**Hand-over note: visit to a welding school, before any design**

The school teaches pipe fitting. Trainees grind saddle joints by hand, and half a lesson goes on one joint. They want a benchtop CNC plasma cutter for round steel tube that cuts saddles and notches to a program. Sister schools would join the order: 30 machines a year.

What they need:

- Round tube from 20 to 80 mm, changed over by hand without loose jaw sets or tools, with no more than 3 N m at the control.
- Stock up to 20 kg. A roller stand behind the bench carries long lengths.
- A cut all the way round without letting go of the tube, at up to 180 degrees/s. The turning axis holds 31 N m.
- Feed at 133 mm/s with up to 200 N of push.
- The nozzle lifts at least 30 mm clear of the largest tube.
- Saddles close to within about 1 mm, ready to weld.
- A trainee will drive the torch into the work. That must not break it.

What it must fit:

- Bench space 800 mm across the tube, 650 mm along it and 700 mm high. It is bolted down. Two people lift it, so 55 kg at most.
- Their 60 A hand torch with high-frequency start: barrel 30 mm across, handle and boot 330 mm long. The source's work clamp must sit on something that doesn't move.
- Our usual control box, which stands apart: 48 V for motors, 24 V for switches, and a stop button.

The cutting bay is screened and extracted, but sparks and metal dust are everywhere. The school's technician does repairs with hand tools and wants wear parts from a catalogue.

We are a plate and machining shop. At this volume there is no money for casting or moulding tools, and one fitter builds each machine.

## Design

**Turning the tube on a short bench**

The saddle needs three motions: turn, feed along the tube, and torch height. A chuck on a long bed would give the first two, but the bed grows with the stock and I have 650 mm. Sending the torch round a still tube would carry its 330 mm handle, its lead and its height slide round the work too. So the torch stays upright in front, and the tube passes through a drum that turns it. Wheels inside the drum feed it.

The feed motor rides on the drum. With an 80 mm tube its outer corner sweeps a radius of about 185 mm, so I put the axis 230 mm above the bench.

**Gripping 20 to 80 mm on centre**

Three separate screws could hold the wheels, but the trainee would have to centre every tube. I use three wheel carriers at 120 degrees, sliding in a cage of two 286 mm discs. Pins on the carriers run in slanting slots in two outer cam discs of 336 mm. Turning the cage 29 degrees in the cams moves all three carriers 32.5 mm. Open, the wheels clear 82.6 mm; shut, they grip 19 mm.

The wheels are bought polyurethane, 100 x 24 mm, two per carrier and 125 mm apart. I want 200 N on each, and the tyres act as the springs. On 80 mm tube the slot lies 43.5 degrees off the tangent, so closing takes 6 x 200 N x tan 43.5° x 0.123 m = 140 N m. A lever would need a latch. An M8 screw jack between a cam tie and a cage tie holds its own setting. At its 122 mm lever it pushes 1,150 N without friction, and I allow 1,800 N. That asks 0.2 x 1,800 x 0.008 = 2.9 N m, or 90 N at the rim of a 64 mm handwheel.

The jack sits midway between the discs so that both ends close alike, which bends its two ties: 1,800 x 248 / 4 over 402 mm³ is 278 MPa. Aluminium 6061-T6 yields at about that, so these two are 42CrMo4. The other four ties don't see the jack and stay aluminium.

**Carrying and driving the drum**

Each end of the drum runs on three rollers. In front they are plain 608 bearings. At the rear they are V rollers on a bevelled rim, which take the feed thrust without end play. The four lower bolts rest against the ends of laser-cut slots, so the plates set the axis and the fitter has nothing to align. Only the upper two are pushed down and locked.

For the drive, a 20-tooth pulley and a 208-tooth ring on an HTD 5M belt give 10.4 to 1. A gear ring would need guarding from dust and a set backlash. The 3 N m stepper then holds 31.2 N m and turns at 312 rpm for 180 degrees/s. Starting about 20 kg of drum at a radius near 0.11 m in 0.2 s takes roughly 4 N m, and the feed motor's offset adds 1.4 N m. I expect the motor to give about 20 N m at the drum when running.

Cables can't pass a drum that turns for ever, so it stops after 377 degrees. A dog swings a hanging finger against a urethane buffer on either side. The controller uses 370 degrees, then turns back.

**Feeding**

One driven wheel would lose its grip when an overhanging tube lifts off it. The motor therefore turns the front wheel of one carrier, and a 1 to 1 belt turns the rear one. The 2.2 N m stepper with a 5 to 1 gearbox could give 11 N m; gearbox and coupling are rated at 10, which is 200 N at the tyre's 50 mm radius. At 133 mm/s the motor makes 2.1 turns a second, and a full step is 0.31 mm.

**Torch height and crashes**

A belt lift would drop the torch when power goes. A 12 x 4 ball screw needs only 33 N x 4 mm / 2π = 0.02 N m to hold the carriage, less than the motor's detent. The lift motor is the drum's type, far stronger than it need be, so that one spare serves both.

Two 15 mm rails, 116 mm apart, guide the carriage. The torch floats 8 mm on a small rail, and a switch reports when the nozzle touches the tube. Its clamp sits on two 180 N magnets. A knock from the tube's end tips it on its rear edge at 360 N x 11 mm / 56 mm, about 70 N. Across the tube the magnets stand wider, and it takes about 240 N. A slit phenolic sleeve insulates the barrel.

**Current and cables**

A sprung brass plunger in the third carrier takes the 60 A off the tube, so none passes the bearings. A 10 mm² lead brings it to a fixed stud on the rear plate, where the source's clamp goes. That lead and the feed motor's cable wind on a PA12 spool behind the drum and hang in a loop. At the negative stop the loop is 7 mm above the bench. Its bend radius is 33 mm, under 5 times the motor cable's 7 mm. That cable is of flexing grade, but many such ask for 7.5 times, so its limit must be checked and the twin clamp moved out if need be. The other cables run in clips to a junction box with keyed sockets and a board that fuses the switches' supply and shows their signals.

**Making thirty**

Most structural pieces are 6 mm S235, laser cut, with tabs in slots that locate them for MIG welding. Extruded profile would leave the fitter to set every roller. What runs is machined afterwards: the discs' bores, slots and cam rims on the mill, and axle holes through each welded carrier so that they line up. Bushes, rollers and ties are turned. The spool is sintered, which needs no mould. Motors, belts, guides, wheels and bearings are bought.

**Building and repairing it**

The frame is welded and coated first, then gets the drum motor and four lower rollers. The drum is built standing on its rear discs, passed in over a side panel with the belt round it, and lowered on; a fitter alone needs a hoist for that. The upper rollers, stops and spool follow, then lift, torch and wiring. Wheels and switches come off with hand tools; the bearings pressed into the wheels need a vice. A new drum belt or lower roller means lifting out the drum, about 20 kg; the school must be asked whether its technician can do that.

**Against the note**

None of the changes asked for below is in the model that follows yet. The front stand, torch switch, tether, guard, dust covers and drum torque hold up its release.

- Tube 20 to 80 mm without loose jaws: met, 19 to 82.6 mm.
- 3 N m at the handwheel: 2.9 worked out with assumed friction; to be tested.
- 20 kg stock: carried on the school's stand while the weight lies behind, if the stand's head lets the tube turn as well as feed; to be checked. Missed without it or far out in front. A ring of three wheels holds about 300 N before one lifts, so 20 kg must balance within 129 mm of the drum's middle. Even 1.5 m of 80 x 3 tube needs the stand. That one carries only the rear, so a second, with a head that lets the tube turn, must stand in front for long pieces.
- Full turn: met, 370 degrees. 180 degrees/s: to be tested under load.
- 31 N m: missed. The motor holds 31.2 at the drum, but the feed motor's offset takes up to 1.4 of it and leaves 29.8; a smaller motor pulley or a stronger motor must make that up. The tyres pass less on: 24 N m on 80 mm tube at a friction of 0.5, and 6 on 20 mm. Does the school need more at the tube itself?
- 133 mm/s: to be tested under load. 200 N: the drive, rated at 140, gives it only as a peak and while both wheels share it, but two tyres at 200 N need a friction of 0.5. Oily tube will slip, and nothing detects that; to be tested. Tube must be wiped dry, and every joint tried for fit before it is welded.
- Nozzle clearance of 30 mm: met, 38.
- Saddles within 1 mm: to be tested. Soft tyres and slip are the risk; a full turning step is only 0.12 mm at the surface of 80 mm tube.
- Crash: about 70 N along the tube or 240 N across it frees the torch. A freed torch may still burn, so a switch at the magnets must cut torch and motors, and a tether must catch it. Driven down, it floats 8 mm before the carriage plate lands on the tube; the switch reports after about 3, which leaves 5 to stop in. To be tested.
- Bench space: met without the guard, 684 x 504 x 616 mm, with eight holes for M10 bench bolts. The guard's room, shut and swung open, must be checked.
- Mass under 55 kg: met by estimate without the guard, 42 kg without stock; the guard and the dust covers have still to be weighed in.
- Work clamp: met, 15 mm of the fixed M6 stud stand free for it. Torch fit: met, the slit sleeve closes on the 30 mm barrel, and the boot ends 330 mm from the middle, inside the feet. Control box: met but for the torch and guard switches. They need a fifth socket on the junction box, and the stop button's circuit must be checked for them. Immunity to the start spark: to be tested.
- Hand tools and catalogue wear parts: missed in part. Wheels, bearings, belts and switches are catalogue parts, but the V rollers, brass shoes, bushes and work contact come from us, and pressed bearings need a vice. Will the school take a spare set of these from us, with idler wheels, driven carrier and cage discs added, so that every bearing and bush comes pressed in?

Three more limits stay open. A tail shorter than about 320 mm can't be held by both wheel rings under the torch; can the school spare that much scrap? Only the bearings' and guides' own seals keep dust out, so ball screw, rails and belts must get covers. The machine is open, so the stop button is pressed before anyone touches the handwheel. That is too little against 31 N m: a hinged guard round drum and torch must cut motors and torch when opened. It has to fit the bench space and the 13 kg left.

design.py (build123d, millimetres) builds the pieces and their assembly, and ends with product, the parts list, where each made piece names the folder of its shop programs. Its other words: bodies: what moves as one, the first standing still; joins: how the copies of a body hold; joints: a tree, each at 0 in the pose drawn; stops: copies that meet at the end of a range; loops: pins that close a linkage; couples: gears, screws, belts and cables; followers: pushed along until they touch; springs: their two ends; cables: drawn only; order: each copy with the way it comes from, and how far; show: about six seconds of the product at work; along: threaded on before the wire is fixed; pushed: stays until it is moved on; carries: the load of its use; yearly: how many are made in a year; spec: the ratings, loads, sizes and flows of such a product; turn: leaves its place by turning; drives: what moves each axis; tools: tool points with their payload. Part 1 of 3:

FILE: design.py
"""Benchtop CNC plasma cutter for round tube of 20 to 80 mm: a drum turns the tube, wheels in it feed it, a slide lifts the torch."""
from math import acos, asin, atan2, cos, degrees, dist, radians, sin, tan

from build123d import *


def polar(radius, angle):
    return (radius * cos(radians(angle)), radius * sin(radians(angle)))


def thirds(radius, angle):
    return [polar(radius, angle + 120 * k) for k in range(3)]


def corners(width, height, x=0, y=0):
    return [(x + a * width / 2, y + b * height / 2) for a, b in ((-1, -1), (1, -1), (1, 1), (-1, 1))]


# ---- Threads: ISO metric coarse
PITCH = {3: 0.5, 4: 0.7, 5: 0.8, 6: 1.0, 8: 1.25}
CLEAR = {3: 3.4, 4: 4.5, 5: 5.5, 6: 6.6, 8: 9.0}
TAP_DRILL = {3: 2.5, 4: 3.3, 5: 4.2, 6: 5.0, 8: 6.8}
SINK = {3: 6.8, 4: 9.0, 5: 11.3, 6: 13.5}  # countersinks for ISO 10642
RUN_OUT = 3  # a blind hole is drilled so much deeper than its thread
LEAD_IN = 0.5

# ---- Frame. Places on the end plates are measured from the drum's axis.
PLATE = 6
AXIS_Z = 230
FRAME_X = 148
INNER_X = FRAME_X - PLATE
FOOT_LENGTH, FOOT_WIDTH, FOOT_CORNER, FOOT_Y = 432, 178, 12, 253
BENCH_HOLE, BENCH_PITCH = 11, (400, 146)  # M10 bench bolts
BASE_HALF, TOP_HALF = 285, 50
BASE_V, TOP_V = PLATE - AXIS_Z, 256
LEAN = degrees(atan2(BASE_HALF - TOP_HALF, TOP_V - BASE_V))
TOE_HALF, ARCH_HALF, ARCH_V = 188, 55, -148
OPENING_R, OPENING_FLAT, OPENING_CORNER = 110, 44, 14
BORDER, SILL, HUB_R, SPOKE, WINDOW_CORNER = 27, 32, 142, 28, 9
SPOKE_ANGLE = 90
ROLLER_SLOT, ROLLER_SLOT_FROM, ROLLER_SLOT_TO = 8.4, 168, 190
HEAD_HALF, EAR_HALF, TAB_PLAY = 78, 58, 0.2
TAB_WIDTH, SMALL_TAB, TAB_DEEP = 40, 14, 5  # tabs in slots locate the plates of each weldment
END_TAB_Y, PANEL_TAB_X, BRACKET_TAB_Y = 236, 90, -7
TOP_Z = AXIS_Z + TOP_V + PLATE
TOP_REAR_X, TOP_SHOULDER_X, TOP_NOSE_X, TOP_NOSE_HALF = -145, 172, 210, 34
TOP_SLOT = (230, 80)
PANEL_HIGH, PANEL_LOW, PANEL_PEAK_X, PANEL_DIP_X, PANEL_PROUD = 180, 89, 99, 28, 4
PANEL_WINDOW = [(1, 23), (115, 23), (115, 168)]
PANEL_TOE = BASE_HALF - (PLATE - PANEL_PROUD) / cos(radians(LEAN))

# ---- Stepper motors: NEMA 24 frame, NEMA 23 mounting face
MOTOR_SIZE, MOTOR_PITCH, MOTOR_PILOT, MOTOR_FLANGE = 60, 47.14, 38.1, 6
LONG_MOTOR, SHORT_MOTOR, MOTOR_CAP = 124, 60, 12
SHAFT_D, SHAFT_LENGTH, SHAFT_FLAT = 8, 28, 0.5
PILOT_HOLE = 38.3
MOTOR_HOLES = corners(MOTOR_PITCH, MOTOR_PITCH)
LIFT_COUPLING, FEED_COUPLING = (25, 30), (26, 25)  # diameter, length
GEAR_D, GEAR_LENGTH, GEAR_SHAFT = 42, 26, 12  # the feed motor's 5 to 1 planetary stage, behind its plate
GEAR_HOLE = GEAR_D + 0.3

# ---- Drum: two scroll cams on three ties
CAM_R, CAM_X = 168, 130
CAM_TIE_R, CAM_TIE_ANGLE, TIE_D = 155, 100, 16
SPIGOT_D, SPIGOT_PLAY, SPIGOT_LENGTH, TIE_THREAD, TIE_MOUTH = 10, 0.04, 2.5, 18, 8.5  # a screw's head stays 1 clear of the tie, so it clamps thin plate too
CAM_TIES = thirds(CAM_TIE_R, CAM_TIE_ANGLE)
BORE_D, BUSH_D, BUSH_FLANGE_D, BUSH_PRESS, BUSH_PLAY = 110, 116, 126, 0.12, 0.15
WINDOW_R = 121
CAM_WINDOW = [(70, 192), (86, 141), (WINDOW_R, 100), (WINDOW_R, 164), (95, 181)]  # radius, angle
RIM_BEVEL = 2  # the rear cam runs in V rollers, which leave it no end play

# ---- Belt drive: HTD 5M, 208 to 20 teeth
BELT_PITCH, BELT_WIDTH, BELT_BACK, BELT_LINE = 5, 9, 1.7, 0.57
RING_TEETH, PULLEY_TEETH = 208, 20


def tip_radius(teeth):
    return round(teeth * BELT_PITCH / radians(360) - BELT_LINE, 2)


RING_R, PULLEY_R = tip_radius(RING_TEETH), tip_radius(PULLEY_TEETH)
PULLEY_FACE, PULLEY_FLANGE, PULLEY_HUB, PULLEY_HUB_R, PULLEY_SCREW_Z, GRUB = 11, 1, 7, 10, 10, (5, 6)
RING_WIDTH, RING_BORE_R, GROOVE_WIDTH, GROOVE_DEPTH, TOOTH_ROUND = 12, 146.5, 3.3, 2.2, 0.5
RING_X = CAM_X - RING_WIDTH
BELT_X = RING_X + RING_WIDTH / 2
DRUM_MOTOR_Y, DRUM_MOTOR_Z, DRUM_MOTOR_X = -198, 42, 109  # 273 between centres, for a belt of 1200
BRACKET_BACK, BRACKET_FRONT, BRACKET_HIGH, TENSION = 40, 50, 78, 6

# ---- Support rollers: the four lower ones are fixed and set the drum's axis, the upper two are pushed down on it
BEARING_608 = (8, 22, 7)  # bore, outside, width
SEAT_D = BEARING_608[1] - 0.01
ROLLER_D, ROLLER_FLANGE_D, ROLLER_WIDTH, ROLLER_HOLE = 28, 33, 11, 19
ROLLER_ROOT_D, ROLLER_RELIEF = 26.8, 2.4
ROLLER_SPACER, ROLLER_SHOULDER, ROLLER_EDGE = 6.5, 1.5, 0.4
ROLLER_X = INNER_X - ROLLER_SPACER - BEARING_608[2]
ROLLER_GROOVE_Z = CAM_X + PLATE / 2 - ROLLER_X + ROLLER_SHOULDER
ROLLER_GROOVE = PLATE - 2 * RIM_BEVEL + ROLLER_FLANGE_D - ROLLER_D  # across the mouth of the V
FLANK_FOOT_D = ROLLER_FLANGE_D - ROLLER_GROOVE + ROLLER_RELIEF
FRONT_ROLLER_R, REAR_ROLLER_R = CAM_R + BEARING_608[1] / 2, CAM_R + ROLLER_D / 2
FRONT_ROLLERS, REAR_ROLLERS = thirds(FRONT_ROLLER_R, SPOKE_ANGLE), thirds(REAR_ROLLER_R, SPOKE_ANGLE)
SPACER_D, SPACER_BORE, SPACER_FOOT_D, SPACER_FOOT = 12, 8.2, 22, 3
NUT_PLATE, NUT_PLATE_THICK = (22, 18), 5
WASHER_M8, WASHER_M6, WIDE_WASHER = 1.6, 1.6, (8.4, 24, 2)

# ---- Cage and wheel carriers. Places on a carrier are measured from its axles.
TUBE_D, TUBE_WALL, TUBE_LENGTH, TUBE_END_X = 40, 2, 910, 255
CAGE_R, CAGE_X, CAGE_TIE_R, CAGE_TIE_ANGLE = 143, 122, 133, 55
CAGE_TIES = thirds(CAGE_TIE_R, CAGE_TIE_ANGLE)
CAGE_HUB_R, CAGE_SPOKE = 76, 94
DISC_GAP = CAM_X - CAGE_X - PLATE
WHEEL_D, WHEEL_WIDTH, CORE_D, WHEEL_X, SQUEEZE = 100, 24, 72, 62.5, 0.7  # wheels that reach the tube, squeezed by 200 N each
AXLE_R = TUBE_D / 2 + WHEEL_D / 2 - SQUEEZE
CARRIER_X, CARRIER_GAP, CARRIER_IN, CARRIER_OUT = CAGE_X - 1, 40, -21, 52
WHEEL_STACK = CARRIER_GAP - 0.3  # leaves room for the coat
END_TAB_V, GUSSET_TAB_V = -8, 35
MIDDLE_WINDOW = [(-55, -8), (55, -8), (0, 42)]
END_WINDOW = [(113, 2), (113, 38), (58, 38)]
AXLE_HOLE = 8.1
PIN_D, PIN_LENGTH, PIN_V, SHOE_SCREW_V = 10, 22, 34, 16
PIN_SEAT, PIN_SLIP = PIN_D - 0.02, PIN_D + 0.02
SHOE_LENGTH, GUIDE_WIDTH, SHOE_PLAY = 38, 14, 0.1
SHOE_V = (PIN_V + SHOE_SCREW_V) / 2
PIN_R = AXLE_R + PIN_V
JAW_OPEN, JAW_SHUT = 22, 10.5  # open, the wheels clear 82.6; shut, they grip 19
SCROLL_SLOPE, SCROLL_WIDTH, SCROLL_TAIL = 30, PIN_D + 0.1, polar(75, SPOKE_ANGLE + 41)  # a straight working flank, and a curved tail
SCROLL_WAY = polar(1, SCROLL_SLOPE)
SCROLL_FLANK = (39, -29)


def cam_turn(jaw):
    """Degrees of the cage against the cams that move the carriers out so far."""
    return round(degrees(acos(PIN_R * cos(radians(SCROLL_SLOPE)) / (PIN_R + jaw))) - SCROLL_SLOPE, 2)


CLAMP_OPEN, CLAMP_SHUT = cam_turn(JAW_OPEN), -cam_turn(-JAW_SHUT)  # from the sample tube
SCROLL_ENDS = [(along * SCROLL_WAY[0], PIN_R + along * SCROLL_WAY[1]) for along in SCROLL_FLANK]
GUIDE_FROM = AXLE_R + SHOE_V - SHOE_LENGTH / 2 - JAW_SHUT
GUIDE_TO = AXLE_R + SHOE_V + SHOE_LENGTH / 2 + JAW_OPEN
GUSSET_LENGTH, FEED_PLATE_HALF, FEED_PLATE_HIGH = 49, 36, 34
FEED_PLATE_Y = -CARRIER_GAP / 2 - PLATE - GUSSET_LENGTH
FEED_MOTOR_Y = FEED_PLATE_Y - PLATE
GUSSET_X = WHEEL_X - FEED_PLATE_HALF

# ---- Brass-tipped gib screws take the end play out of the carriers in the cage, and of the cage between the cams
GIB, GIB_PLAY, CAM_GIB_LENGTH, CAGE_GIB_LENGTH = 6, 0.03, 8, 6
CAM_GIBS = thirds(132, 136)
CAGE_GIBS = [p for side in (-1, 1) for p in thirds(91, SPOKE_ANGLE + 9 * side)]

# ---- Feed drive: the motor turns the front wheel, and a 1 to 1 belt on the far side the rear one
# An overhanging tube that unloads one of the two loads the other. The reamed seats, 125 apart, tension a belt of 400.
FEED_TEETH = 30
AXLE_D, AXLE_LENGTH, AXLE_STUB, AXLE_HEAD_D, AXLE_HEAD = 7.99, 76, 12, 12, 2
AXLE_Y = CARRIER_GAP / 2 + BEARING_608[2]
FEED_BELT_Y = AXLE_Y + WASHER_M8 + PULLEY_FLANGE + PULLEY_FACE / 2
WHEEL_HUB_R, HUB_SCREW_Y, FLAT_WIDTH, FLAT_DEPTH = 12, 15.5, 6, 0.5
AXLE_FLATS = [AXLE_Y + HUB_SCREW_Y, AXLE_Y + FEED_BELT_Y + PULLEY_SCREW_Z]

# ---- Clamp jack: a sleeve nut pushes a cage tie away from a cam tie, and its thread holds the setting
# Wound right open, the sleeve seats on the stud's lock nut, so the hand's force stays off the keep screw.
JACK_D, JACK_EYE, JACK_BACK, JACK_NECK, JACK_SHOULDER = 24, 16.3, 13, 26, 14
JACK_THREAD, JACK_STUD, JACK_STUD_FROM, SLEEVE_LENGTH, SLEEVE_THREAD, SLEEVE_BORE, THRUST_D = 8, 90, 12, 102.5, 16, 10, 13
SLEEVE_D, SLEEVE_SEAT_D, HANDWHEEL_AT = 20, 18, 50
HANDWHEEL_D, LOBES, FLUTE_R, FLUTE_DEEP = 64, 6, 11, 7
PIVOT_D, PIVOT_LENGTH, KEEP_AT, KEEP_D, KEEP_WIDTH, KEEP_PLAY, KEEP_SCREW = 9.92, 20, 11, 7, 4.4, 0.3, (4, 6)
COLLAR_D, COLLAR_WIDTH, COLLAR_PLAY, JACK_NOTCH = 30, 11, 0.2, (16, 4)


def jack_line(turn=0):
    """Length and heading of the jack with the cage turned so far open."""
    (y0, v0), (y1, v1) = CAM_TIES[2], polar(CAGE_TIE_R, CAGE_TIE_ANGLE - turn)
    return dist((y0, v0), (y1, v1)), degrees(atan2(v1 - v0, y1 - y0))


JACK_LENGTH, JACK_HEADING = jack_line()

# ---- Work contact: a sprung brass plunger between the wheels of the third carrier takes the cutting current off the tube
CONTACT_V = TUBE_D / 2 - AXLE_R
CONTACT_D, CONTACT_FACE_D, CONTACT_CONE, CONTACT_HEAD, CONTACT_PILOT_D, STEM_D, STEM_THREAD = 22, 8, 3.5, 8, 12.4, 10, 13
CONTACT_OUT, CONTACT_IN = 2, 3
SPRING_D, SPRING_WIRE, SPRING_COILS, SPRING_FREE, SPRING_FITTED = 16, 1.5, 3, 22, 16  # 29 N
HOLDER_WIDTH, HOLDER_DEEP, HOLDER_HIGH, HOLDER_FLOOR, HOLDER_BORE, HOLDER_CHANNEL, HOLDER_THREAD = 22, 32, 24, 18, 10.2, 12.5, 12
HOLDER_V = CONTACT_V + CONTACT_HEAD + SPRING_FITTED
HOLDER_SCREWS = [(x, -14.5) for x in (-6, 6)]
CONTACT_PILOT = CONTACT_HEAD + SPRING_FITTED - CONTACT_IN
CONTACT_LENGTH = CONTACT_HEAD + SPRING_FITTED + HOLDER_FLOOR + CONTACT_OUT
LUG_WIDTH, LUG_THICK, LUG_LENGTH = 12, 1.8, 18
WORK_STUD_AT = (190, -112)

# ---- Turn stop: a dog on the rear cam swings a hanging finger against the buffer on one of two posts, after a little more than a turn
# The home switch sees the finger only at the negative end, so homing runs that way from anywhere.
POST_BORE, POST_D, POST_LENGTH = 6.4, 10, 6.5
BUFFER_D, BUFFER_WIDTH = 25, 6  # urethane washers, which stop the drum from full speed
DOG_R, DOG_ANGLE, DOG_LENGTH = 103, 185, 14
DOG_AT = polar(DOG_R, DOG_ANGLE)
FINGER_AT, FINGER_WIDTH, FINGER_LENGTH, FINGER_HUB_D, FINGER_BORE = (0, 156), 12, 60, 20, POST_D + 0.1
POSTS = [FINGER_AT, (36, 126), (-36, 126)]
BRIDGE_EDGE, TURN_SWITCH_AT = 9, (14, 138)
FINGER_OFFSET, BUFFER_OFFSET = (FINGER_WIDTH + POST_D) / 2, (FINGER_WIDTH + BUFFER_D) / 2
FINGER_SWING = degrees(asin(POSTS[1][0] / dist(*POSTS[:2])) - asin(BUFFER_OFFSET / dist(*POSTS[:2])))
DOG_STOP = FINGER_SWING + degrees(acos((FINGER_AT[1] * sin(radians(FINGER_SWING)) - FINGER_OFFSET) / DOG_R))
TURN_RANGE = [round(DOG_STOP - DOG_ANGLE, 1), round(540 - DOG_STOP - DOG_ANGLE, 1)]

# ---- Cable spool: the feed motor's cable and the work lead wind on it, clear of the tube, and hang from it in a loop
SPOOL_BORE, SPOOL_WALL, SPOOL_FOOT_R, SPOOL_RIM_R, SPOOL_CHEEK, SPOOL_LENGTH = 96, 3, 74, 80, 30, 51
SPOOL_R = SPOOL_BORE / 2 + SPOOL_WALL
SPOOL_SCREWS, ACCESS_D = thirds(68, 95), 8.5
ENTRY_R, ENTRY_ANGLES, ENTRY_BORE, ENTRY_D, ENTRY_POST = 89, (155, 275), 9, 15, 9
SPOOL_NOTCH, NOTCH_LAG = 38, 35
TWIN_AT, TWIN_SIZE, TWIN_PITCH = (131, 15), (36, 30, 30), 20  # DIN 3015-3
LOOP_V = -170  # the loop clears the bench at the negative stop, and keeps its bend at the other

# ---- Torch lift
RAIL_Y, RAIL_FROM, RAIL_LENGTH, RAIL_SIZE, RAIL_PITCH = 58, 275, 210, 15, 60  # HGR15
RAIL_HOLES = [(y, RAIL_FROM + RAIL_LENGTH / 2 + k * RAIL_PITCH) for y in (-RAIL_Y, RAIL_Y) for k in (-1, 0, 1)]
BLOCK_Z, BLOCK_WIDTH, BLOCK_BODY, BLOCK_HIGH, BLOCK_GAP, BLOCK_PITCH = 372, 34, 40, 28, 4.3, 26  # HGH15CA
BLOCK_CAP, BLOCK_WIPER, END_SCREWS = 9, 5, [(-12, 17), (12, 17)]
CAP_Z, WIPER_Z = (BLOCK_BODY + BLOCK_CAP) / 2, (BLOCK_BODY + BLOCK_WIPER) / 2 + BLOCK_CAP
RISER = 20
CARRIAGE_X = FRAME_X + BLOCK_HIGH + RISER
CARRIAGE_WIDTH, CARRIAGE_FROM, CARRIAGE_TO, CARRIAGE_CORNER = 176, 278, 445, 10
CARRIAGE_Z = (CARRIAGE_FROM + CARRIAGE_TO) / 2
CARRIAGE_FACE = CARRIAGE_X + PLATE
BLOCK_HOLES = [p for y in (-RAIL_Y, RAIL_Y) for p in corners(BLOCK_PITCH, BLOCK_PITCH, y, BLOCK_Z)]
LIFT_DOWN, LIFT_UP = 44, 40  # to the stops; the controller stays 2 short of each
BK_Z, BK_WIDTH, BK_LENGTH, BK_CENTRE, BK_PITCH = 406, 60, 25, 22, (46, 13)  # BK10
BK_HOLES = corners(*BK_PITCH, 0, BK_Z + BK_LENGTH / 2)
PACKER_FROM, PACKER_TO, NUT_POCKET = 390, 434, (NUT_PLATE[0] + 0.6, 26)
SCREW_X = FRAME_X + PLATE + BK_CENTRE
SCREW_D, SCREW_LEAD, SCREW_TOP = 12, 4, 462  # SFU1204
NUT_D, NUT_LENGTH, NUT_FLANGE = 22, 35, 8
NUT_HOLES = [polar(16, a) for a in (45, 90, 135, 225, 270, 315)]  # DIN 69051 form B
SCREW_FOOT, SCREW_STUB = 283, 7.5  # a washer on the screw's free end is the lower stop, so the thrust stays within the screw
NUT_Z = SCREW_FOOT + LIFT_DOWN
NUT_BLOCK_HIGH, NUT_BLOCK_WIDTH, NUT_BLOCK_BACK, NUT_BLOCK_BORE = NUT_LENGTH - NUT_FLANGE, 44, 16, NUT_D + 0.6  # the nut is set to the rails within its bore
NUT_BLOCK_HOLES = [(y, NUT_Z + 7) for y in (-16, 16)]
SHORT_THREAD = 10
SPARE_HOLES, SPARE_D = [(y, 290) for y in (-19, 19)], 5

# ---- Floating head and torch
MINI_RAIL_Z, MINI_RAIL_LENGTH, MINI_PITCH, MINI_BLOCK_Z, MINI_HIGH = 360, 75, 25, 364, 13  # MGN12H
MINI_RAIL_HOLES = [(0, MINI_RAIL_Z + k * MINI_PITCH) for k in (-1, 0, 1)]
MINI_BLOCK_HOLES = corners(20, 20, 0, MINI_BLOCK_Z)
FLOAT_X, FLOAT_WIDTH, FLOAT_FROM, FLOAT_TO, FLOAT_CORNER = CARRIAGE_FACE + MINI_HIGH, 76, 320, 415, 8
FLOAT_FACE = FLOAT_X + PLATE
FLOAT_TRAVEL, STOP_D, STOP_AT, STOP_PLAY, FLOAT_SUNK = 8, 8, (26, 388), 1.5, 1
TORCH_X, TORCH_Z, TORCH_HEAD_D, TORCH_NECK, HANDLE_LENGTH, HANDLE_RISE = 258, 411, 41, 42, 230, 6
BARREL_D, BARREL_LENGTH, CUP_D, CUP_LENGTH, CUP_CONE = 30, 54, 26, 6, 15  # the cup unscrews below the clamp
LINER_BORE, LINER_D, LINER_COLLAR_D, LINER_SLIT = BARREL_D - 0.05, 36, 39, 2
NOZZLE_Z = CARRIAGE_FROM - FLOAT_TRAVEL  # the carriage clears the tube over the whole float
SHELF_DEEP, SHELF_CUT_D = 26, 34
MAGNETS, MAGNET_D, MAGNET_LENGTH, MAGNET_PROUD = [(14, y) for y in (-25, 25)], 16, 20, 1.5  # from the float plate's face
MAGNET_SEAT, RECESS_D, STRIKER = MAGNET_D - 0.03, MAGNET_D + 0.2, 3
CLAMP_Z, CLAMP_HIGH, CLAMP_WIDTH, CLAMP_EAR, CLAMP_GAP = FLOAT_FROM + PLATE, 28, 76, 8, 2
CLAMP_FLAT, CLAMP_FACET, CLAMP_SCREW_Y, CLAMP_FILLET, CLAMP_THREAD = 24, 10, 32, 5.5, 13
EAR_FROM, EAR_STEP = 24, 5
LINER_LENGTH = TORCH_Z - TORCH_NECK - CLAMP_Z

# ---- Switches, clips and junction box
SWITCH_D, SWITCH_PITCH, SWITCH_LENGTH, SWITCH_GAP = 8, 1, 30, 1.2  # M8 x 1 inductive
LIFT_SWITCH_AT, FLOAT_SWITCH_AT = (44, 430), (32, FLOAT_FROM + 3)  # the float's switch opens after about 3 of lift
MOTOR_CABLE, SWITCH_CABLE, STRAP_X = 7, 3, (-30, -45)
BUNDLE_BORE, CLIP_BAND, CLIP_WIDTH, CLIP_REACH = 11, 0.8, 10, 12
EDGE_CLIPS = [(y, v, 90 + LEAN) for y, v in ((66, 180), (116, 85), (176, -37), (208, -100))]  # screw, and the cable's way
ARCH_CLIPS, FRONT_CLIP = [(0, -120, 0), (110, -163, 180)], (40, 232, 180)
SHEET, BEND_R = 1.5, 1.5
BOX_X, BOX_DEEP, BOX_LENGTH, BOX_HIGH, LID_FLANGE = -191, 46, 100, 42, 13
TRAY_LENGTH = BOX_LENGTH - 0.6
PORT_Z, PORT_PITCH, SOCKET_HOLE = 28, 24, 16.2  # GX16
GLAND_X, GLAND_HOLE, GLAND_HIGH, GLAND_THREAD = 12, 12.2, 19, 7  # M12 x 1.5
PORTS = [(k - 1.5) * PORT_PITCH for k in range(4)]
LID_SCREW_Y = BOX_LENGTH / 2 + SHEET + 8
LID_RELIEF_D, LID_RELIEF_X, LID_RELIEF_Y = 22, -BENCH_PITCH[0] / 2 - BOX_X, BENCH_PITCH[1] / 2  # room for the ISO 7089 M10 washers of two bench bolts
BOARD_SIZE, BOARD_THICK, BOARD_HOLES, BOARD_HOLE, STANDOFF = (38, 90), 1.6, corners(28, 80), 3.2, 5
EARTH_AT, EARTH_WASHERS = (-165, 74), (1.2, 1)
BOARD_PLUGS = [(9, 26), (9, 8), (9, -10), (-9, 22)]  # J1 to J4
BOARD_LEDS, SIGHT_HOLE = [(x - 8, y) for x, y in BOARD_PLUGS[:3]], 4

BOTTOM = (Align.CENTER, Align.CENTER, Align.MIN)
TOP = (Align.CENTER, Align.CENTER, Align.MAX)


def from_axis(points):
    return [(y, z - AXIS_Z) for y, z in points]


def from_carriage(points):
    return [(y, z - CARRIAGE_Z) for y, z in points]


def from_float(points):
    return [(y, z - FLOAT_FROM) for y, z in points]


def mirrored(half):
    """A symmetric outline from its right half, bottom to top."""
    return [*half, *[(-x, y) for x, y in reversed(half)]]


def through(points, diameter):
    with Locations(*points):
        Hole(diameter / 2)


def countersunk(points, size, deeper=0):
    with Locations(*[(x, y, PLATE) for x, y in points]):
        CounterSinkHole(CLEAR[size] / 2, SINK[size] / 2 + deeper, counter_sink_angle=90)


def blind_thread(places, size, depth):
    with Locations(*places):
        Hole(size / 2, depth)
        Hole(TAP_DRILL[size] / 2, depth + RUN_OUT)


def half_section(points):
    """The profile of a round piece: radius, height."""
    with BuildSketch(Plane.XZ) as profile:
        Polygon(*points, align=None)
    return profile.sketch


def turned(points):
    with BuildPart() as part:
        revolve(half_section(points), Axis.Z)
    return part.part


def sleeve(bore, outside, length):
    with BuildPart() as part:
        Cylinder(outside / 2, length, align=BOTTOM)
        Hole(bore / 2)
    return part.part


# ---------------------------------------------------------------- frame


def foot(side, threads=(), slots=()):
    """slots: x, y from the machine's middle, and the size of the tab."""
    leaning = TAB_DEEP * sin(radians(LEAN)) + PLATE * cos(radians(LEAN))
    ends = [(s * (FRAME_X - PLATE / 2), side * END_TAB_Y, PLATE, TAB_WIDTH) for s in (-1, 1)]
    panel = [(s * PANEL_TAB_X, side * (PANEL_TOE + leaning / 2), TAB_WIDTH, leaning) for s in (-1, 1)]
    with BuildPart() as part:
        with BuildSketch():
            RectangleRounded(FOOT_LENGTH, FOOT_WIDTH, FOOT_CORNER)
            for x, y, length, width in (*ends, *panel, *slots):
                with Locations((x, y - side * FOOT_Y)):
                    Rectangle(length + TAB_PLAY, width + TAB_PLAY, mode=Mode.SUBTRACT)
        extrude(amount=PLATE)
        through(corners(*BENCH_PITCH), BENCH_HOLE)
        for size, points in threads:
            through(points, size)
    return part.part


FOOT_THREADS = [(3, [(BOX_X + x, y) for x, y in BOARD_HOLES]), (4, [(BOX_X, y) for y in (-LID_SCREW_Y, LID_SCREW_Y)]), (5, [EARTH_AT])]


def make_near_foot():
    return foot(-1, slots=[(DRUM_MOTOR_X + PLATE / 2, DRUM_MOTOR_Y + BRACKET_TAB_Y, PLATE, TAB_WIDTH)])


def make_far_foot():
    return foot(1, FOOT_THREADS)


A_OUTLINE = [(ARCH_HALF, ARCH_V), (TOE_HALF, BASE_V), (BASE_HALF, BASE_V), (TOP_HALF, TOP_V)]
END_TABS = [(y, BASE_V) for y in (-END_TAB_Y, END_TAB_Y)]


def end_windows(upper, roller_r):
    """What a border, a hub ring and three spokes leave open of an end plate."""
    seat = roller_r - (ROLLER_SLOT - BEARING_608[0]) / 2  # the lower slots end at the rollers' bolts, which they locate
    with BuildSketch() as windows:
        Polygon(*mirrored(A_OUTLINE), align=None)
        offset(amount=-BORDER, kind=Kind.INTERSECTION)
        with Locations((0, BASE_V)):
            Rectangle(2 * BASE_HALF, 2 * SILL, mode=Mode.SUBTRACT)
        with Locations(Rot(0, 0, SPOKE_ANGLE)):
            Circle(HUB_R, mode=Mode.SUBTRACT)
        with PolarLocations(0, 3, SPOKE_ANGLE):
            Rectangle(2 * BASE_HALF, SPOKE, align=(Align.MIN, Align.CENTER), mode=Mode.SUBTRACT)
        if not upper:
            with Locations((0, OPENING_FLAT)):
                Rectangle(2 * BASE_HALF, BASE_HALF, align=(Align.CENTER, Align.MIN), mode=Mode.SUBTRACT)
        fillet(windows.vertices(), WINDOW_CORNER)
        for k, end in enumerate((ROLLER_SLOT_TO, seat, seat)):
            with Locations(Rot(0, 0, SPOKE_ANGLE + 120 * k) * Pos((ROLLER_SLOT_FROM + end) / 2, 0)):
                SlotCenterToCenter(end - ROLLER_SLOT_FROM, ROLLER_SLOT)
    return windows.sketch


FRONT_THREADS = [(4, [*from_axis(RAIL_HOLES), FRONT_CLIP[:2]]), (6, from_axis(BK_HOLES)), (SWITCH_D, from_axis([LIFT_SWITCH_AT]))]
REAR_THREADS = [(4, [clip[:2] for clip in EDGE_CLIPS + ARCH_CLIPS]), (6, [*POSTS, TWIN_AT, WORK_STUD_AT])]


def make_front_plate():
    neck = BASE_V + (BASE_HALF - HEAD_HALF) / tan(radians(LEAN))
    head = [(HEAD_HALF, neck), (HEAD_HALF, TOP_V + PLATE), (EAR_HALF, TOP_V + PLATE), (EAR_HALF, TOP_V)]
    with BuildPart() as part:
        with BuildSketch():
            Polygon(*mirrored(A_OUTLINE[:3] + head), align=None)
            with Locations(*END_TABS):
                Rectangle(TAB_WIDTH, 2 * TAB_DEEP)
        extrude(amount=PLATE)
        with BuildSketch() as opening:
            Circle(OPENING_R)
            with Locations((0, OPENING_FLAT)):
                Rectangle(2 * OPENING_R, OPENING_R, align=(Align.CENTER, Align.MIN), mode=Mode.SUBTRACT)
            fillet([v for v in opening.vertices() if abs(v.Y - OPENING_FLAT) < 0.01], OPENING_CORNER)
        extrude(amount=PLATE, mode=Mode.SUBTRACT)
        extrude(end_windows(False, FRONT_ROLLER_R), PLATE, dir=(0, 0, 1), mode=Mode.SUBTRACT)
        for size, points in FRONT_THREADS:
            through(points, size)
    return part.part


def make_rear_plate():
    with BuildPart() as part:
        with BuildSketch():
            Polygon(*mirrored(A_OUTLINE), align=None)
            with Locations(*END_TABS):
                Rectangle(TAB_WIDTH, 2 * TAB_DEEP)
            Circle(OPENING_R, mode=Mode.SUBTRACT)
        extrude(amount=PLATE)
        extrude(end_windows(True, REAR_ROLLER_R), PLATE, dir=(0, 0, 1), mode=Mode.SUBTRACT)
        for size, points in REAR_THREADS:
            through(points, size)
    return part.part


def make_side_panel():
    with BuildPart() as part:
        with BuildSketch() as panel:
            Polygon(*mirrored([(INNER_X, 0), (INNER_X, PANEL_HIGH), (PANEL_PEAK_X, PANEL_HIGH), (PANEL_DIP_X, PANEL_LOW)]), align=None)
            fillet([v for v in panel.vertices() if abs(abs(v.X) - PANEL_PEAK_X) < 0.01], 25)
            fillet([v for v in panel.vertices() if abs(v.Y - PANEL_LOW) < 0.01], WINDOW_CORNER)
            with Locations((-PANEL_TAB_X, 0), (PANEL_TAB_X, 0)):
                Rectangle(TAB_WIDTH, 2 * TAB_DEEP)
        extrude(amount=PLATE)
        with BuildSketch() as windows:
            Polygon(*PANEL_WINDOW, align=None)
            fillet(windows.vertices(), WINDOW_CORNER)
            mirror(about=Plane.YZ)
        extrude(amount=PLATE, dir=(0, 0, 1), mode=Mode.SUBTRACT)
    return part.part


def make_top_plate():
    notch = [(INNER_X - TAB_PLAY, HEAD_HALF), (INNER_X - TAB_PLAY, EAR_HALF - TAB_PLAY), (FRAME_X + TAB_PLAY, EAR_HALF - TAB_PLAY), (FRAME_X + TAB_PLAY, HEAD_HALF)]
    side = [(TOP_REAR_X, TOP_HALF), *notch, (TOP_SHOULDER_X, HEAD_HALF), (TOP_NOSE_X, TOP_NOSE_HALF)]
    with BuildPart() as part:
        with BuildSketch():
            Polygon(*[(x, -y) for x, y in side], *reversed(side), align=None)
            SlotOverall(*TOP_SLOT, mode=Mode.SUBTRACT)
        extrude(amount=PLATE)
        through([(SCREW_X, 0)], PILOT_HOLE)
        through([(SCREW_X + x, y) for x, y in MOTOR_HOLES], 5)
    return part.part


def make_motor_bracket():
    low = PLATE - DRUM_MOTOR_Z
    with BuildPart() as part:
        with BuildSketch() as bracket:
            with Locations((-BRACKET_BACK, low)):
                Rectangle(BRACKET_BACK + BRACKET_FRONT, BRACKET_HIGH, align=(Align.MIN, Align.MIN))
            fillet(bracket.vertices().group_by(Axis.Y)[-1], WINDOW_CORNER)
            with Locations((BRACKET_TAB_Y, low)):
                Rectangle(TAB_WIDTH, 2 * TAB_DEEP)
            SlotCenterToCenter(TENSION, PILOT_HOLE, mode=Mode.SUBTRACT)
            with Locations(*MOTOR_HOLES):
                SlotCenterToCenter(TENSION, CLEAR[5], mode=Mode.SUBTRACT)
        extrude(amount=PLATE)
    return part.part


def make_guide_roller():
    edge, flange = ROLLER_EDGE, ROLLER_FLANGE_D / 2
    flank = [(flange, ROLLER_GROOVE / 2), (FLANK_FOOT_D / 2, ROLLER_RELIEF / 2), (ROLLER_ROOT_D / 2, ROLLER_RELIEF / 2)]
    groove = [*[(r, ROLLER_GROOVE_Z - z) for r, z in flank], *[(r, ROLLER_GROOVE_Z + z) for r, z in reversed(flank)]]
    with BuildPart() as part:
        outside = [(flange - edge, 0), (flange, edge), *groove, (flange, ROLLER_WIDTH - edge), (flange - edge, ROLLER_WIDTH)]
        seat = [(SEAT_D / 2 + LEAD_IN, ROLLER_WIDTH), (SEAT_D / 2, ROLLER_WIDTH - LEAD_IN), (SEAT_D / 2, ROLLER_SHOULDER), (ROLLER_HOLE / 2, ROLLER_SHOULDER)]
        revolve(half_section([(ROLLER_HOLE / 2, 0), *outside, *seat]), Axis.Z)
    return part.part


def make_roller_spacer():
    """The nose bears on the bearing's inner ring, the foot bridges the slot."""
    with BuildPart() as part:
        Cylinder(SPACER_D / 2, ROLLER_SPACER, align=BOTTOM)
        with Locations((0, 0, ROLLER_SPACER)):
            Cylinder(SPACER_FOOT_D / 2, SPACER_FOOT, align=TOP)
        Hole(SPACER_BORE / 2)
    return part.part


def make_nut_plate():
    with BuildPart() as part:
        with BuildSketch():
            RectangleRounded(*NUT_PLATE, 2)
        extrude(amount=NUT_PLATE_THICK)
        through([(0, 0)], 8)
    return part.part


def make_stop_finger():
    with BuildPart() as part:
        with BuildSketch() as finger:
            Rectangle(FINGER_WIDTH, FINGER_LENGTH, align=(Align.CENTER, Align.MAX))
            fillet(finger.vertices().group_by(Axis.Y)[0], 3)
            Circle(FINGER_HUB_D / 2)
        extrude(amount=PLATE)
        through([(0, 0)], FINGER_BORE)
    return part.part


def make_stop_post():
    return sleeve(POST_BORE, POST_D, POST_LENGTH)


def make_stop_bridge():
    with BuildPart() as part:
        with BuildSketch():
            Polygon(POSTS[0], POSTS[2], POSTS[1], align=None)
            offset(amount=BRIDGE_EDGE)
        extrude(amount=PLATE)
        through(POSTS, CLEAR[6])
        through([TURN_SWITCH_AT], SWITCH_D)
    return part.part


# ---------------------------------------------------------------- drum


def tie_seats(points, sunk_on):
    """Reamed for the spigots, and countersunk on the outer face."""
    with Locations(*[Pos(x, y, sunk_on) * Rot(0 if sunk_on else 180, 0, 0) for x, y in points]):
        CounterSinkHole(SPIGOT_D / 2, SINK[6] / 2, counter_sink_angle=90)


def cam_disc(sunk_on):
    tip, belly, heel, back, flank = (polar(*p) for p in CAM_WINDOW)
    with BuildSketch() as window:
        with BuildLine():
            ThreePointArc(tip, belly, heel)
            RadiusArc(heel, back, -WINDOW_R)
            ThreePointArc(back, flank, tip)
        make_face()
        fillet(window.vertices(), 5)
    with BuildLine() as scroll:
        flank = Line(*SCROLL_ENDS)
        TangentArc(SCROLL_ENDS[1], SCROLL_TAIL, tangent=flank % 1)
    with BuildSketch() as slot:
        SlotArc(scroll.wire(), SCROLL_WIDTH)
    with BuildPart() as part:
        with BuildSketch():
            Circle(CAM_R)
            with PolarLocations(0, 3):
                add(window.sketch, mode=Mode.SUBTRACT)
                add(slot.sketch, mode=Mode.SUBTRACT)
        extrude(amount=PLATE)
        through([(0, 0)], BUSH_D)
        tie_seats(CAM_TIES, sunk_on)
        through(CAM_GIBS, GIB)
    return part.part


def make_cam_disc():
    return cam_disc(PLATE)


REAR_CAM_THREADS = [(4, SPOOL_SCREWS), (6, [DOG_AT])]


def make_rear_cam_disc():
    with BuildPart() as part:
        add(cam_disc(0))
        chamfer([e for e in part.edges().filter_by(GeomType.CIRCLE) if abs(e.radius - CAM_R) < 0.01], RIM_BEVEL)
        for size, points in REAR_CAM_THREADS:
            through(points, size)
    return part.part


def make_dog_sleeve():
    return sleeve(POST_BORE, POST_D, DOG_LENGTH)


ENTRY_POST_R = ENTRY_R - (TIE_D + MOTOR_CABLE) / 2


def make_cable_spool():
    """Its foot lies on z = 0. Each cable comes through a bush in a window of the cam, is tied to a post, and crosses a notch in the inner cheek."""
    bore, wall = SPOOL_BORE / 2, SPOOL_WALL
    steps = [(SPOOL_FOOT_R, 0), (SPOOL_RIM_R, SPOOL_CHEEK), (SPOOL_RIM_R, SPOOL_LENGTH - wall)]
    outside = [p for r, z in steps for p in ((SPOOL_R, -z), (r, -z), (r, -z - wall), (SPOOL_R, -z - wall))]
    entries, posts = ([polar(r, a) for a in ENTRY_ANGLES] for r in (ENTRY_R, ENTRY_POST_R))
    with BuildPart() as part:
        revolve(half_section([(bore, 0), *outside[1:-1], (bore + wall / 2, -SPOOL_LENGTH), (bore, wall / 2 - SPOOL_LENGTH)]), Axis.Z)
        fillet([e for e in part.edges().filter_by(GeomType.CIRCLE) if abs(e.radius - SPOOL_RIM_R) < 0.01], 1)
        with BuildSketch():
            with Locations(*[Rot(0, 0, a) * Pos(ENTRY_POST_R, 0) for a in ENTRY_ANGLES]):
                SlotCenterToCenter(2 * (ENTRY_R - ENTRY_POST_R), TIE_D + 1)
        extrude(amount=-wall)
        with Locations(*posts):
            Cylinder(TIE_D / 2, ENTRY_POST, align=TOP)
        with Locations(*entries):
            Cylinder(ENTRY_D / 2, PLATE, align=BOTTOM)
        with Locations(*[(x, y, PLATE) for x, y in entries]):
            CounterSinkHole(ENTRY_BORE / 2, ENTRY_BORE / 2 + 1.5, PLATE + wall, 90)
        with Locations(*[(x, y, -ENTRY_POST) for x, y in posts]):
            Cylinder(TIE_D / 2 - wall, ENTRY_POST - wall, align=BOTTOM, mode=Mode.SUBTRACT)
        with BuildSketch(Plane.XY.offset(-SPOOL_CHEEK)):
            with Locations(*[Rot(0, 0, a - NOTCH_LAG) * Pos(SPOOL_R + 1, 0) for a in ENTRY_ANGLES]):
                RectangleRounded(SPOOL_RIM_R, SPOOL_NOTCH, 5, align=(Align.MIN, Align.CENTER))
        extrude(amount=-wall, mode=Mode.SUBTRACT)
        with Locations(*[Pos(x, y, -SPOOL_LENGTH) * Rot(180, 0, 0) for x, y in SPOOL_SCREWS]):
            CounterBoreHole(CLEAR[4] / 2, ACCESS_D / 2, SPOOL_LENGTH - wall)
    return part.part


GROOVE_ROOT = RING_R - GROOVE_DEPTH + GROOVE_WIDTH / 2
TOOTH_ANGLE = degrees(asin((GROOVE_WIDTH / 2 + TOOTH_ROUND) / (RING_R - TOOTH_ROUND)))
TOOTH_CENTRE, TOOTH_TIP = polar(RING_R - TOOTH_ROUND, TOOTH_ANGLE), polar(RING_R, TOOTH_ANGLE)


def make_pulley_ring():
    half, flank = GROOVE_WIDTH / 2, TOOTH_CENTRE[0]
    with BuildSketch() as groove:  # for an HTD 5M belt
        with BuildLine():
            RadiusArc((GROOVE_ROOT - half, 0), (GROOVE_ROOT, half), half)
            Line((GROOVE_ROOT, half), (flank, half))
            RadiusArc((flank, half), TOOTH_TIP, -TOOTH_ROUND)
            Line(TOOTH_TIP, (RING_R + half, 0))
            mirror(about=Plane.XZ)
        make_face()
    with BuildPart() as part:
        with BuildSketch():
            Circle(RING_R)
            Circle(RING_BORE_R, mode=Mode.SUBTRACT)
            with PolarLocations(0, RING_TEETH):
                add(groove.sketch, mode=Mode.SUBTRACT)
        extrude(amount=RING_WIDTH)
        through(CAM_TIES, SPIGOT_D)
    return part.part


CAM_TIE, CAGE_TIE = (CAM_X + RING_X, RING_WIDTH + SPIGOT_LENGTH), (2 * CAGE_X, SPIGOT_LENGTH)  # between the shoulders, front spigot


def tie(length, front_spigot):
    spigot, start, end = (SPIGOT_D - SPIGOT_PLAY) / 2, -SPIGOT_LENGTH, length + front_spigot
    ends = [Pos(0, 0, end), Pos(0, 0, start) * Rot(180, 0, 0)]
    with BuildPart() as part:
        rear = [(0, start), (spigot - LEAD_IN, start), (spigot, start + LEAD_IN), (spigot, 0), (TIE_D / 2, 0)]
        front = [(TIE_D / 2, length), (spigot, length), (spigot, end - LEAD_IN), (spigot - LEAD_IN, end), (0, end)]
        revolve(half_section(rear + front), Axis.Z)
        blind_thread(ends, 6, TIE_THREAD)
        with Locations(*ends):  # clears the screw's head
            Cone(0, TIE_MOUTH / 2, TIE_MOUTH / 2, align=TOP, mode=Mode.SUBTRACT)
    return part.part


def make_cam_tie():
    return tie(*CAM_TIE)


def make_cage_tie():
    return tie(*CAGE_TIE)


def make_jack_cam_tie():
    return tie(*CAM_TIE)


def make_jack_cage_tie():
    return tie(*CAGE_TIE)


def cage_disc(sunk_on):
    with BuildSketch() as windows:
        with Locations(Rot(0, 0, SPOKE_ANGLE)):
            Circle(WINDOW_R)
            Circle(CAGE_HUB_R, mode=Mode.SUBTRACT)
        with PolarLocations(0, 3, SPOKE_ANGLE):
            Rectangle(CAGE_R, CAGE_SPOKE, align=(Align.MIN, Align.CENTER), mode=Mode.SUBTRACT)
        fillet(windows.vertices(), WINDOW_CORNER)
    with BuildPart() as part:
        with BuildSketch():
            Circle(CAGE_R)
            add(windows.sketch, mode=Mode.SUBTRACT)
            with PolarLocations((GUIDE_FROM + GUIDE_TO) / 2, 3, SPOKE_ANGLE):
                SlotOverall(GUIDE_TO - GUIDE_FROM, GUIDE_WIDTH, mode=Mode.SUBTRACT)
        extrude(amount=PLATE)
        through([(0, 0)], BUSH_D)
        tie_seats(CAGE_TIES, sunk_on)
        through(CAGE_GIBS, GIB)
    return part.part


def make_front_cage_disc():
    return cage_disc(PLATE)


def make_rear_cage_disc():
    return cage_disc(0)


BUSH_FLANGE = DISC_GAP - 0.8
BUSH_LENGTH = 2 * PLATE + BUSH_FLANGE


def make_centre_bush():
    seat, journal, flange = (BUSH_D + BUSH_PRESS) / 2, (BUSH_D - BUSH_PLAY) / 2, PLATE + BUSH_FLANGE
    with BuildPart() as part:
        pressed = [(BORE_D / 2, 0), (seat - LEAD_IN, 0), (seat, LEAD_IN), (seat, PLATE), (BUSH_FLANGE_D / 2, PLATE)]
        running = [(BUSH_FLANGE_D / 2, flange), (journal, flange), (journal, BUSH_LENGTH - LEAD_IN), (journal - LEAD_IN, BUSH_LENGTH), (BORE_D / 2, BUSH_LENGTH)]
        revolve(half_section(pressed + running), Axis.Z)
    return part.part


def jack_end(nose):
    """A bar that swivels on a tie at the origin."""
    r = JACK_D / 2
    with BuildPart() as part:
        revolve(half_section([(0, -JACK_BACK), (r - 1, -JACK_BACK), (r, 1 - JACK_BACK), *nose]), Axis.Z)
        through([Rot(0, 90, 0)], JACK_EYE)
    return part.part


def make_jack_eye():
    r = JACK_D / 2
    with BuildPart() as part:
        add(jack_end([(r, JACK_NECK - 1), (r - 1, JACK_NECK), (0, JACK_NECK)]))
        with Locations((0, 0, JACK_NECK)):
            Hole(JACK_THREAD / 2, JACK_NECK)
    return part.part


def make_jack_pivot():
    r, pin, end = JACK_D / 2, PIVOT_D / 2, JACK_SHOULDER + PIVOT_LENGTH
    low, high = (JACK_SHOULDER + KEEP_AT + s * KEEP_WIDTH / 2 for s in (-1, 1))
    groove = [(pin, low), (KEEP_D / 2, low), (KEEP_D / 2, high), (pin, high)]
    return jack_end([(r, JACK_SHOULDER - 1), (r - 1, JACK_SHOULDER), (pin, JACK_SHOULDER), *groove, (pin, end - LEAD_IN), (pin - LEAD_IN, end), (0, end)])


def make_jack_sleeve():
    """The narrow end bears on the pivot; the handwheel is welded against the shoulder."""
    r, seat, thrust, thread = SLEEVE_D / 2, SLEEVE_SEAT_D / 2, THRUST_D / 2, SLEEVE_LENGTH - SLEEVE_THREAD
    with BuildPart() as part:
        outside = [(thrust, 0), (r, r - thrust), (r, HANDWHEEL_AT), (seat, HANDWHEEL_AT), (seat, SLEEVE_LENGTH - 1), (seat - 1, SLEEVE_LENGTH)]
        inside = [(JACK_THREAD / 2, SLEEVE_LENGTH), (JACK_THREAD / 2, thread), (SLEEVE_BORE / 2, thread), (SLEEVE_BORE / 2, 0)]
        revolve(half_section(outside + inside), Axis.Z)
        with Locations(Pos(0, r, KEEP_AT) * Rot(-90, 0, 0)):
            Hole(KEEP_SCREW[0] / 2, r)
    return part.part


def make_jack_wheel():
    with BuildPart() as part:
        with BuildSketch() as wheel:
            Circle(HANDWHEEL_D / 2)
            with PolarLocations(HANDWHEEL_D / 2 - FLUTE_DEEP + FLUTE_R, LOBES, 180 / LOBES):
                Circle(FLUTE_R, mode=Mode.SUBTRACT)
            fillet([v for v in wheel.vertices() if abs(v.Y) > 0.01], 4)
        extrude(amount=PLATE)
        through([(0, 0)], SLEEVE_SEAT_D + TAB_PLAY)
    return part.part


def carrier_plate(bore):
    with BuildPart() as part:
        with BuildSketch():
            with Locations((0, CARRIER_IN)):
                Rectangle(2 * CARRIER_X, CARRIER_OUT - CARRIER_IN, align=(Align.CENTER, Align.MIN))
            with Locations((-CARRIER_X, END_TAB_V), (CARRIER_X, END_TAB_V)):
                Rectangle(2 * PLATE, SMALL_TAB + TAB_PLAY, mode=Mode.SUBTRACT)
        extrude(amount=PLATE)
        with BuildSketch() as windows:
            Polygon(*END_WINDOW, align=None)
            mirror(about=Plane.YZ)
            Polygon(*MIDDLE_WINDOW, align=None)
            fillet(windows.vertices(), 4)
        extrude(amount=PLATE, dir=(0, 0, 1), mode=Mode.SUBTRACT)
        through([(-WHEEL_X, 0), (WHEEL_X, 0)], bore)
    return part.part


def make_carrier_plate():
    return carrier_plate(AXLE_HOLE)


def make_jack_plate():
    with BuildPart() as part:
        add(carrier_plate(AXLE_HOLE))
        with BuildSketch():  # clears the jack's stud on the thinnest tube
            with Locations((0, CARRIER_OUT)):
                RectangleRounded(JACK_NOTCH[0], 2 * JACK_NOTCH[1], 3)
        extrude(amount=PLATE, mode=Mode.SUBTRACT)
        through(HOLDER_SCREWS, CLEAR[4])
    return part.part


def make_drive_plate():
    with BuildPart() as part:
        add(carrier_plate(SEAT_D))
        with BuildSketch():
            with Locations((GUSSET_X + PLATE / 2, GUSSET_TAB_V)):
                Rectangle(PLATE + TAB_PLAY, SMALL_TAB + TAB_PLAY)
        extrude(amount=PLATE, mode=Mode.SUBTRACT)
    return part.part


def make_belt_plate():
    return carrier_plate(SEAT_D)


def make_carrier_end():
    with BuildPart() as part:
        with BuildSketch():
            with Locations((0, CARRIER_IN)):
                Rectangle(CARRIER_GAP, CARRIER_OUT - CARRIER_IN, align=(Align.CENTER, Align.MIN))
            with Locations((0, END_TAB_V)):
                Rectangle(CARRIER_GAP + 2 * TAB_DEEP, SMALL_TAB)
        extrude(amount=PLATE)
        through([(0, PIN_V)], PIN_SEAT)
        through([(0, SHOE_SCREW_V)], 5)
    return part.part


def make_guide_shoe():
    with BuildPart() as part:
        with BuildSketch():
            SlotOverall(SHOE_LENGTH, GUIDE_WIDTH - SHOE_PLAY)
        extrude(amount=PLATE)
        through([(PIN_V - SHOE_V, 0)], PIN_SLIP)
        countersunk([(SHOE_SCREW_V - SHOE_V, 0)], 5)
    return part.part


def make_gusset():
    with BuildPart() as part:
        with BuildSketch():
            Polygon((-GUSSET_LENGTH, CARRIER_IN), (0, CARRIER_IN), (0, CARRIER_OUT), (-GUSSET_LENGTH, FEED_PLATE_HIGH), align=None)
            with Locations((0, GUSSET_TAB_V), (-GUSSET_LENGTH, 0)):
                Rectangle(2 * TAB_DEEP, SMALL_TAB)
        extrude(amount=PLATE)
    return part.part


def make_feed_motor_plate():
    with BuildPart() as part:
        with BuildSketch():
            RectangleRounded(2 * FEED_PLATE_HALF, 2 * FEED_PLATE_HIGH, 2)
            with Locations((FEED_PLATE_HALF, 0)):
                Rectangle(2 * PLATE, SMALL_TAB + TAB_PLAY, mode=Mode.SUBTRACT)
        extrude(amount=PLATE)
        through([(0, 0)], GEAR_HOLE)
        through(MOTOR_HOLES, 5)
    return part.part

def make_work_contact():
    """The tube's end lifts it by the cone; the pilot centres the spring and ends the way in."""
    r, pilot, stem = CONTACT_D / 2, CONTACT_PILOT_D / 2, STEM_D / 2
    with BuildPart() as part:
        head = [(0, 0), (CONTACT_FACE_D / 2, 0), (r, CONTACT_CONE), (r, CONTACT_HEAD), (pilot, CONTACT_HEAD), (pilot, CONTACT_PILOT)]
        revolve(half_section([*head, (stem, CONTACT_PILOT), (stem, CONTACT_LENGTH - LEAD_IN), (stem - LEAD_IN, CONTACT_LENGTH), (0, CONTACT_LENGTH)]), Axis.Z)
        blind_thread([(0, 0, CONTACT_LENGTH)], 6, STEM_THREAD)
    return part.part


def make_contact_spring():
    return sleeve(SPRING_D - 2 * SPRING_WIRE, SPRING_D, SPRING_FITTED)


def make_contact_guide():
    """It insulates the contact, so that no current passes the bearings, and bears its heat and sparks; the channel keeps the lug from turning."""
    with BuildPart() as part:
        with Locations((0, -CARRIER_GAP / 2)):
            Box(HOLDER_WIDTH, HOLDER_DEEP, HOLDER_HIGH, align=(Align.CENTER, Align.MIN, Align.MIN))
        with Locations((0, 0, HOLDER_FLOOR)):
            Box(HOLDER_CHANNEL, 2 * HOLDER_DEEP, HOLDER_HIGH, align=BOTTOM, mode=Mode.SUBTRACT)
        Hole(HOLDER_BORE / 2)
        blind_thread([Pos(x, -CARRIER_GAP / 2, v - HOLDER_V) * Rot(90, 0, 0) for x, v in HOLDER_SCREWS], 4, HOLDER_THREAD)
    return part.part


WHEEL_SPACER = (WHEEL_STACK - WHEEL_WIDTH) / 2
BEARING_SPACER = WHEEL_WIDTH - 2 * BEARING_608[2]


def make_wheel_spacer():
    return sleeve(SPACER_BORE, SPACER_D, WHEEL_SPACER)


def make_bearing_spacer():
    return sleeve(SPACER_BORE, SPACER_D, BEARING_SPACER)


def axle(stub):
    """A journal under a head; the stub beyond the head takes a coupling."""
    r, back = AXLE_D / 2, -AXLE_HEAD - stub
    start = [(r - LEAD_IN, back), (r, back + LEAD_IN), (r, -AXLE_HEAD)] if stub else []
    with BuildPart() as part:
        journal = [(AXLE_HEAD_D / 2, -AXLE_HEAD), (AXLE_HEAD_D / 2, 0), (r, 0), (r, AXLE_LENGTH - LEAD_IN), (r - LEAD_IN, AXLE_LENGTH), (0, AXLE_LENGTH)]
        revolve(half_section([(0, back), *start, *journal]), Axis.Z)
        with Locations((0, 0, AXLE_LENGTH)):  # centre hole
            Cone(0, 1.44, 2.5, align=TOP, mode=Mode.SUBTRACT)
        with Locations(*[(0, r, z) for z in AXLE_FLATS]):  # for set screws
            Box(AXLE_D, 2 * FLAT_DEPTH, FLAT_WIDTH, mode=Mode.SUBTRACT)
    return part.part


def make_drive_axle():
    return axle(0)


def make_feed_shaft():
    return axle(AXLE_STUB)


# ---------------------------------------------------------------- lift and torch mount


def make_packer():
    with BuildPart() as part:
        with BuildSketch():
            with Locations((0, PACKER_FROM - BK_Z)):
                RectangleRounded(BK_WIDTH + 4, PACKER_TO - PACKER_FROM, 2, align=(Align.CENTER, Align.MIN))
            with Locations((0, AXIS_Z + FRONT_ROLLERS[0][1] - BK_Z)):  # keeps the top roller's nut plate from turning
                RectangleRounded(*NUT_POCKET, 1, mode=Mode.SUBTRACT)
        extrude(amount=PLATE)
        through([(y, z - BK_Z) for y, z in BK_HOLES], CLEAR[6])
    return part.part


NUT_BLOCK_FRONT = CARRIAGE_X - SCREW_X


def make_nut_block():
    with BuildPart() as part:
        with Locations((-NUT_BLOCK_BACK, 0)):
            Box(NUT_BLOCK_BACK + NUT_BLOCK_FRONT, NUT_BLOCK_WIDTH, NUT_BLOCK_HIGH, align=(Align.MIN, Align.CENTER, Align.MIN))
        with Locations((0, 0, NUT_BLOCK_HIGH)):
            CounterSinkHole(NUT_BLOCK_BORE / 2, NUT_BLOCK_BORE / 2 + LEAD_IN, counter_sink_angle=90)
        blind_thread([(x, y, NUT_BLOCK_HIGH) for x, y in NUT_HOLES], 4, SHORT_THREAD)
        blind_thread([Pos(NUT_BLOCK_FRONT, y, z - NUT_Z) * Rot(0, 90, 0) for y, z in NUT_BLOCK_HOLES], 5, SHORT_THREAD + 2)
    return part.part


def make_riser():
    with BuildPart() as part:
        Box(BLOCK_WIDTH, BLOCK_BODY, RISER, align=BOTTOM)
        through(corners(BLOCK_PITCH, BLOCK_PITCH), CLEAR[4])
    return part.part


STOP_SEAT = STOP_D - 0.02


def make_carriage_plate():
    with BuildPart() as part:
        with BuildSketch():
            RectangleRounded(CARRIAGE_WIDTH, CARRIAGE_TO - CARRIAGE_FROM, CARRIAGE_CORNER)
        extrude(amount=PLATE)
        countersunk(from_carriage(BLOCK_HOLES), 4)
        countersunk(from_carriage(NUT_BLOCK_HOLES), 5)
        through(from_carriage(MINI_RAIL_HOLES), 3)
        through(from_carriage([STOP_AT]), STOP_SEAT)
        through(from_carriage([FLOAT_SWITCH_AT]), SWITCH_D)
        through(from_carriage(SPARE_HOLES), SPARE_D)
    return part.part


def make_float_plate():
    with BuildPart() as part:
        with BuildSketch() as plate:
            Rectangle(FLOAT_WIDTH, FLOAT_TO - FLOAT_FROM, align=(Align.CENTER, Align.MIN))
            fillet(plate.vertices().group_by(Axis.Y)[-1], FLOAT_CORNER)
            with Locations((STOP_AT[0], STOP_AT[1] - FLOAT_FROM - FLOAT_TRAVEL / 2)):
                SlotOverall(FLOAT_TRAVEL + STOP_D, STOP_D + STOP_PLAY, rotation=90, mode=Mode.SUBTRACT)
        extrude(amount=PLATE)
        countersunk(from_float(MINI_BLOCK_HOLES), 3, FLOAT_SUNK)
    return part.part


TORCH_REACH = TORCH_X - FLOAT_FACE


def make_torch_shelf():
    with BuildPart() as part:
        with BuildSketch():
            Rectangle(SHELF_DEEP, FLOAT_WIDTH, align=(Align.MIN, Align.CENTER))
            with Locations((TORCH_REACH, 0)):
                Circle(SHELF_CUT_D / 2, mode=Mode.SUBTRACT)
        extrude(amount=PLATE)
        through(MAGNETS, MAGNET_SEAT)
    return part.part


WELD_ROOM = 3
CLAMP_SCREWS = [(y, CLAMP_HIGH / 2) for y in (-CLAMP_SCREW_Y, CLAMP_SCREW_Y)]
RECESSES, RECESS_DEEP = [(x - TORCH_REACH, y) for x, y in MAGNETS], MAGNET_PROUD + STRIKER


def ear_steps(*heights):
    with Locations(*[(0, s * (EAR_FROM + CLAMP_WIDTH / 2), z) for s in (-1, 1) for z in heights]):
        Box(CLAMP_WIDTH, CLAMP_WIDTH, 2 * EAR_STEP, mode=Mode.SUBTRACT)


def make_clamp_body():
    split, back = -CLAMP_GAP / 2, WELD_ROOM - TORCH_REACH
    with BuildPart() as part:
        with BuildSketch():
            with Locations((back, 0)):
                Rectangle(split - back, CLAMP_WIDTH, align=(Align.MIN, Align.CENTER))
            Circle(LINER_D / 2, mode=Mode.SUBTRACT)
        extrude(amount=CLAMP_HIGH)
        ear_steps(CLAMP_HIGH)
        blind_thread([Pos(split, y, z) * Rot(0, 90, 0) for y, z in CLAMP_SCREWS], 5, CLAMP_THREAD)
        with Locations(*RECESSES):
            Hole(RECESS_D / 2, RECESS_DEEP)
            Cone(RECESS_D / 2 + LEAD_IN, RECESS_D / 2, LEAD_IN, align=BOTTOM, mode=Mode.SUBTRACT)
        blind_thread([Pos(x, y) * Rot(180, 0, 0) for x, y in RECESSES], 4, RECESS_DEEP + SHORT_THREAD)
    return part.part
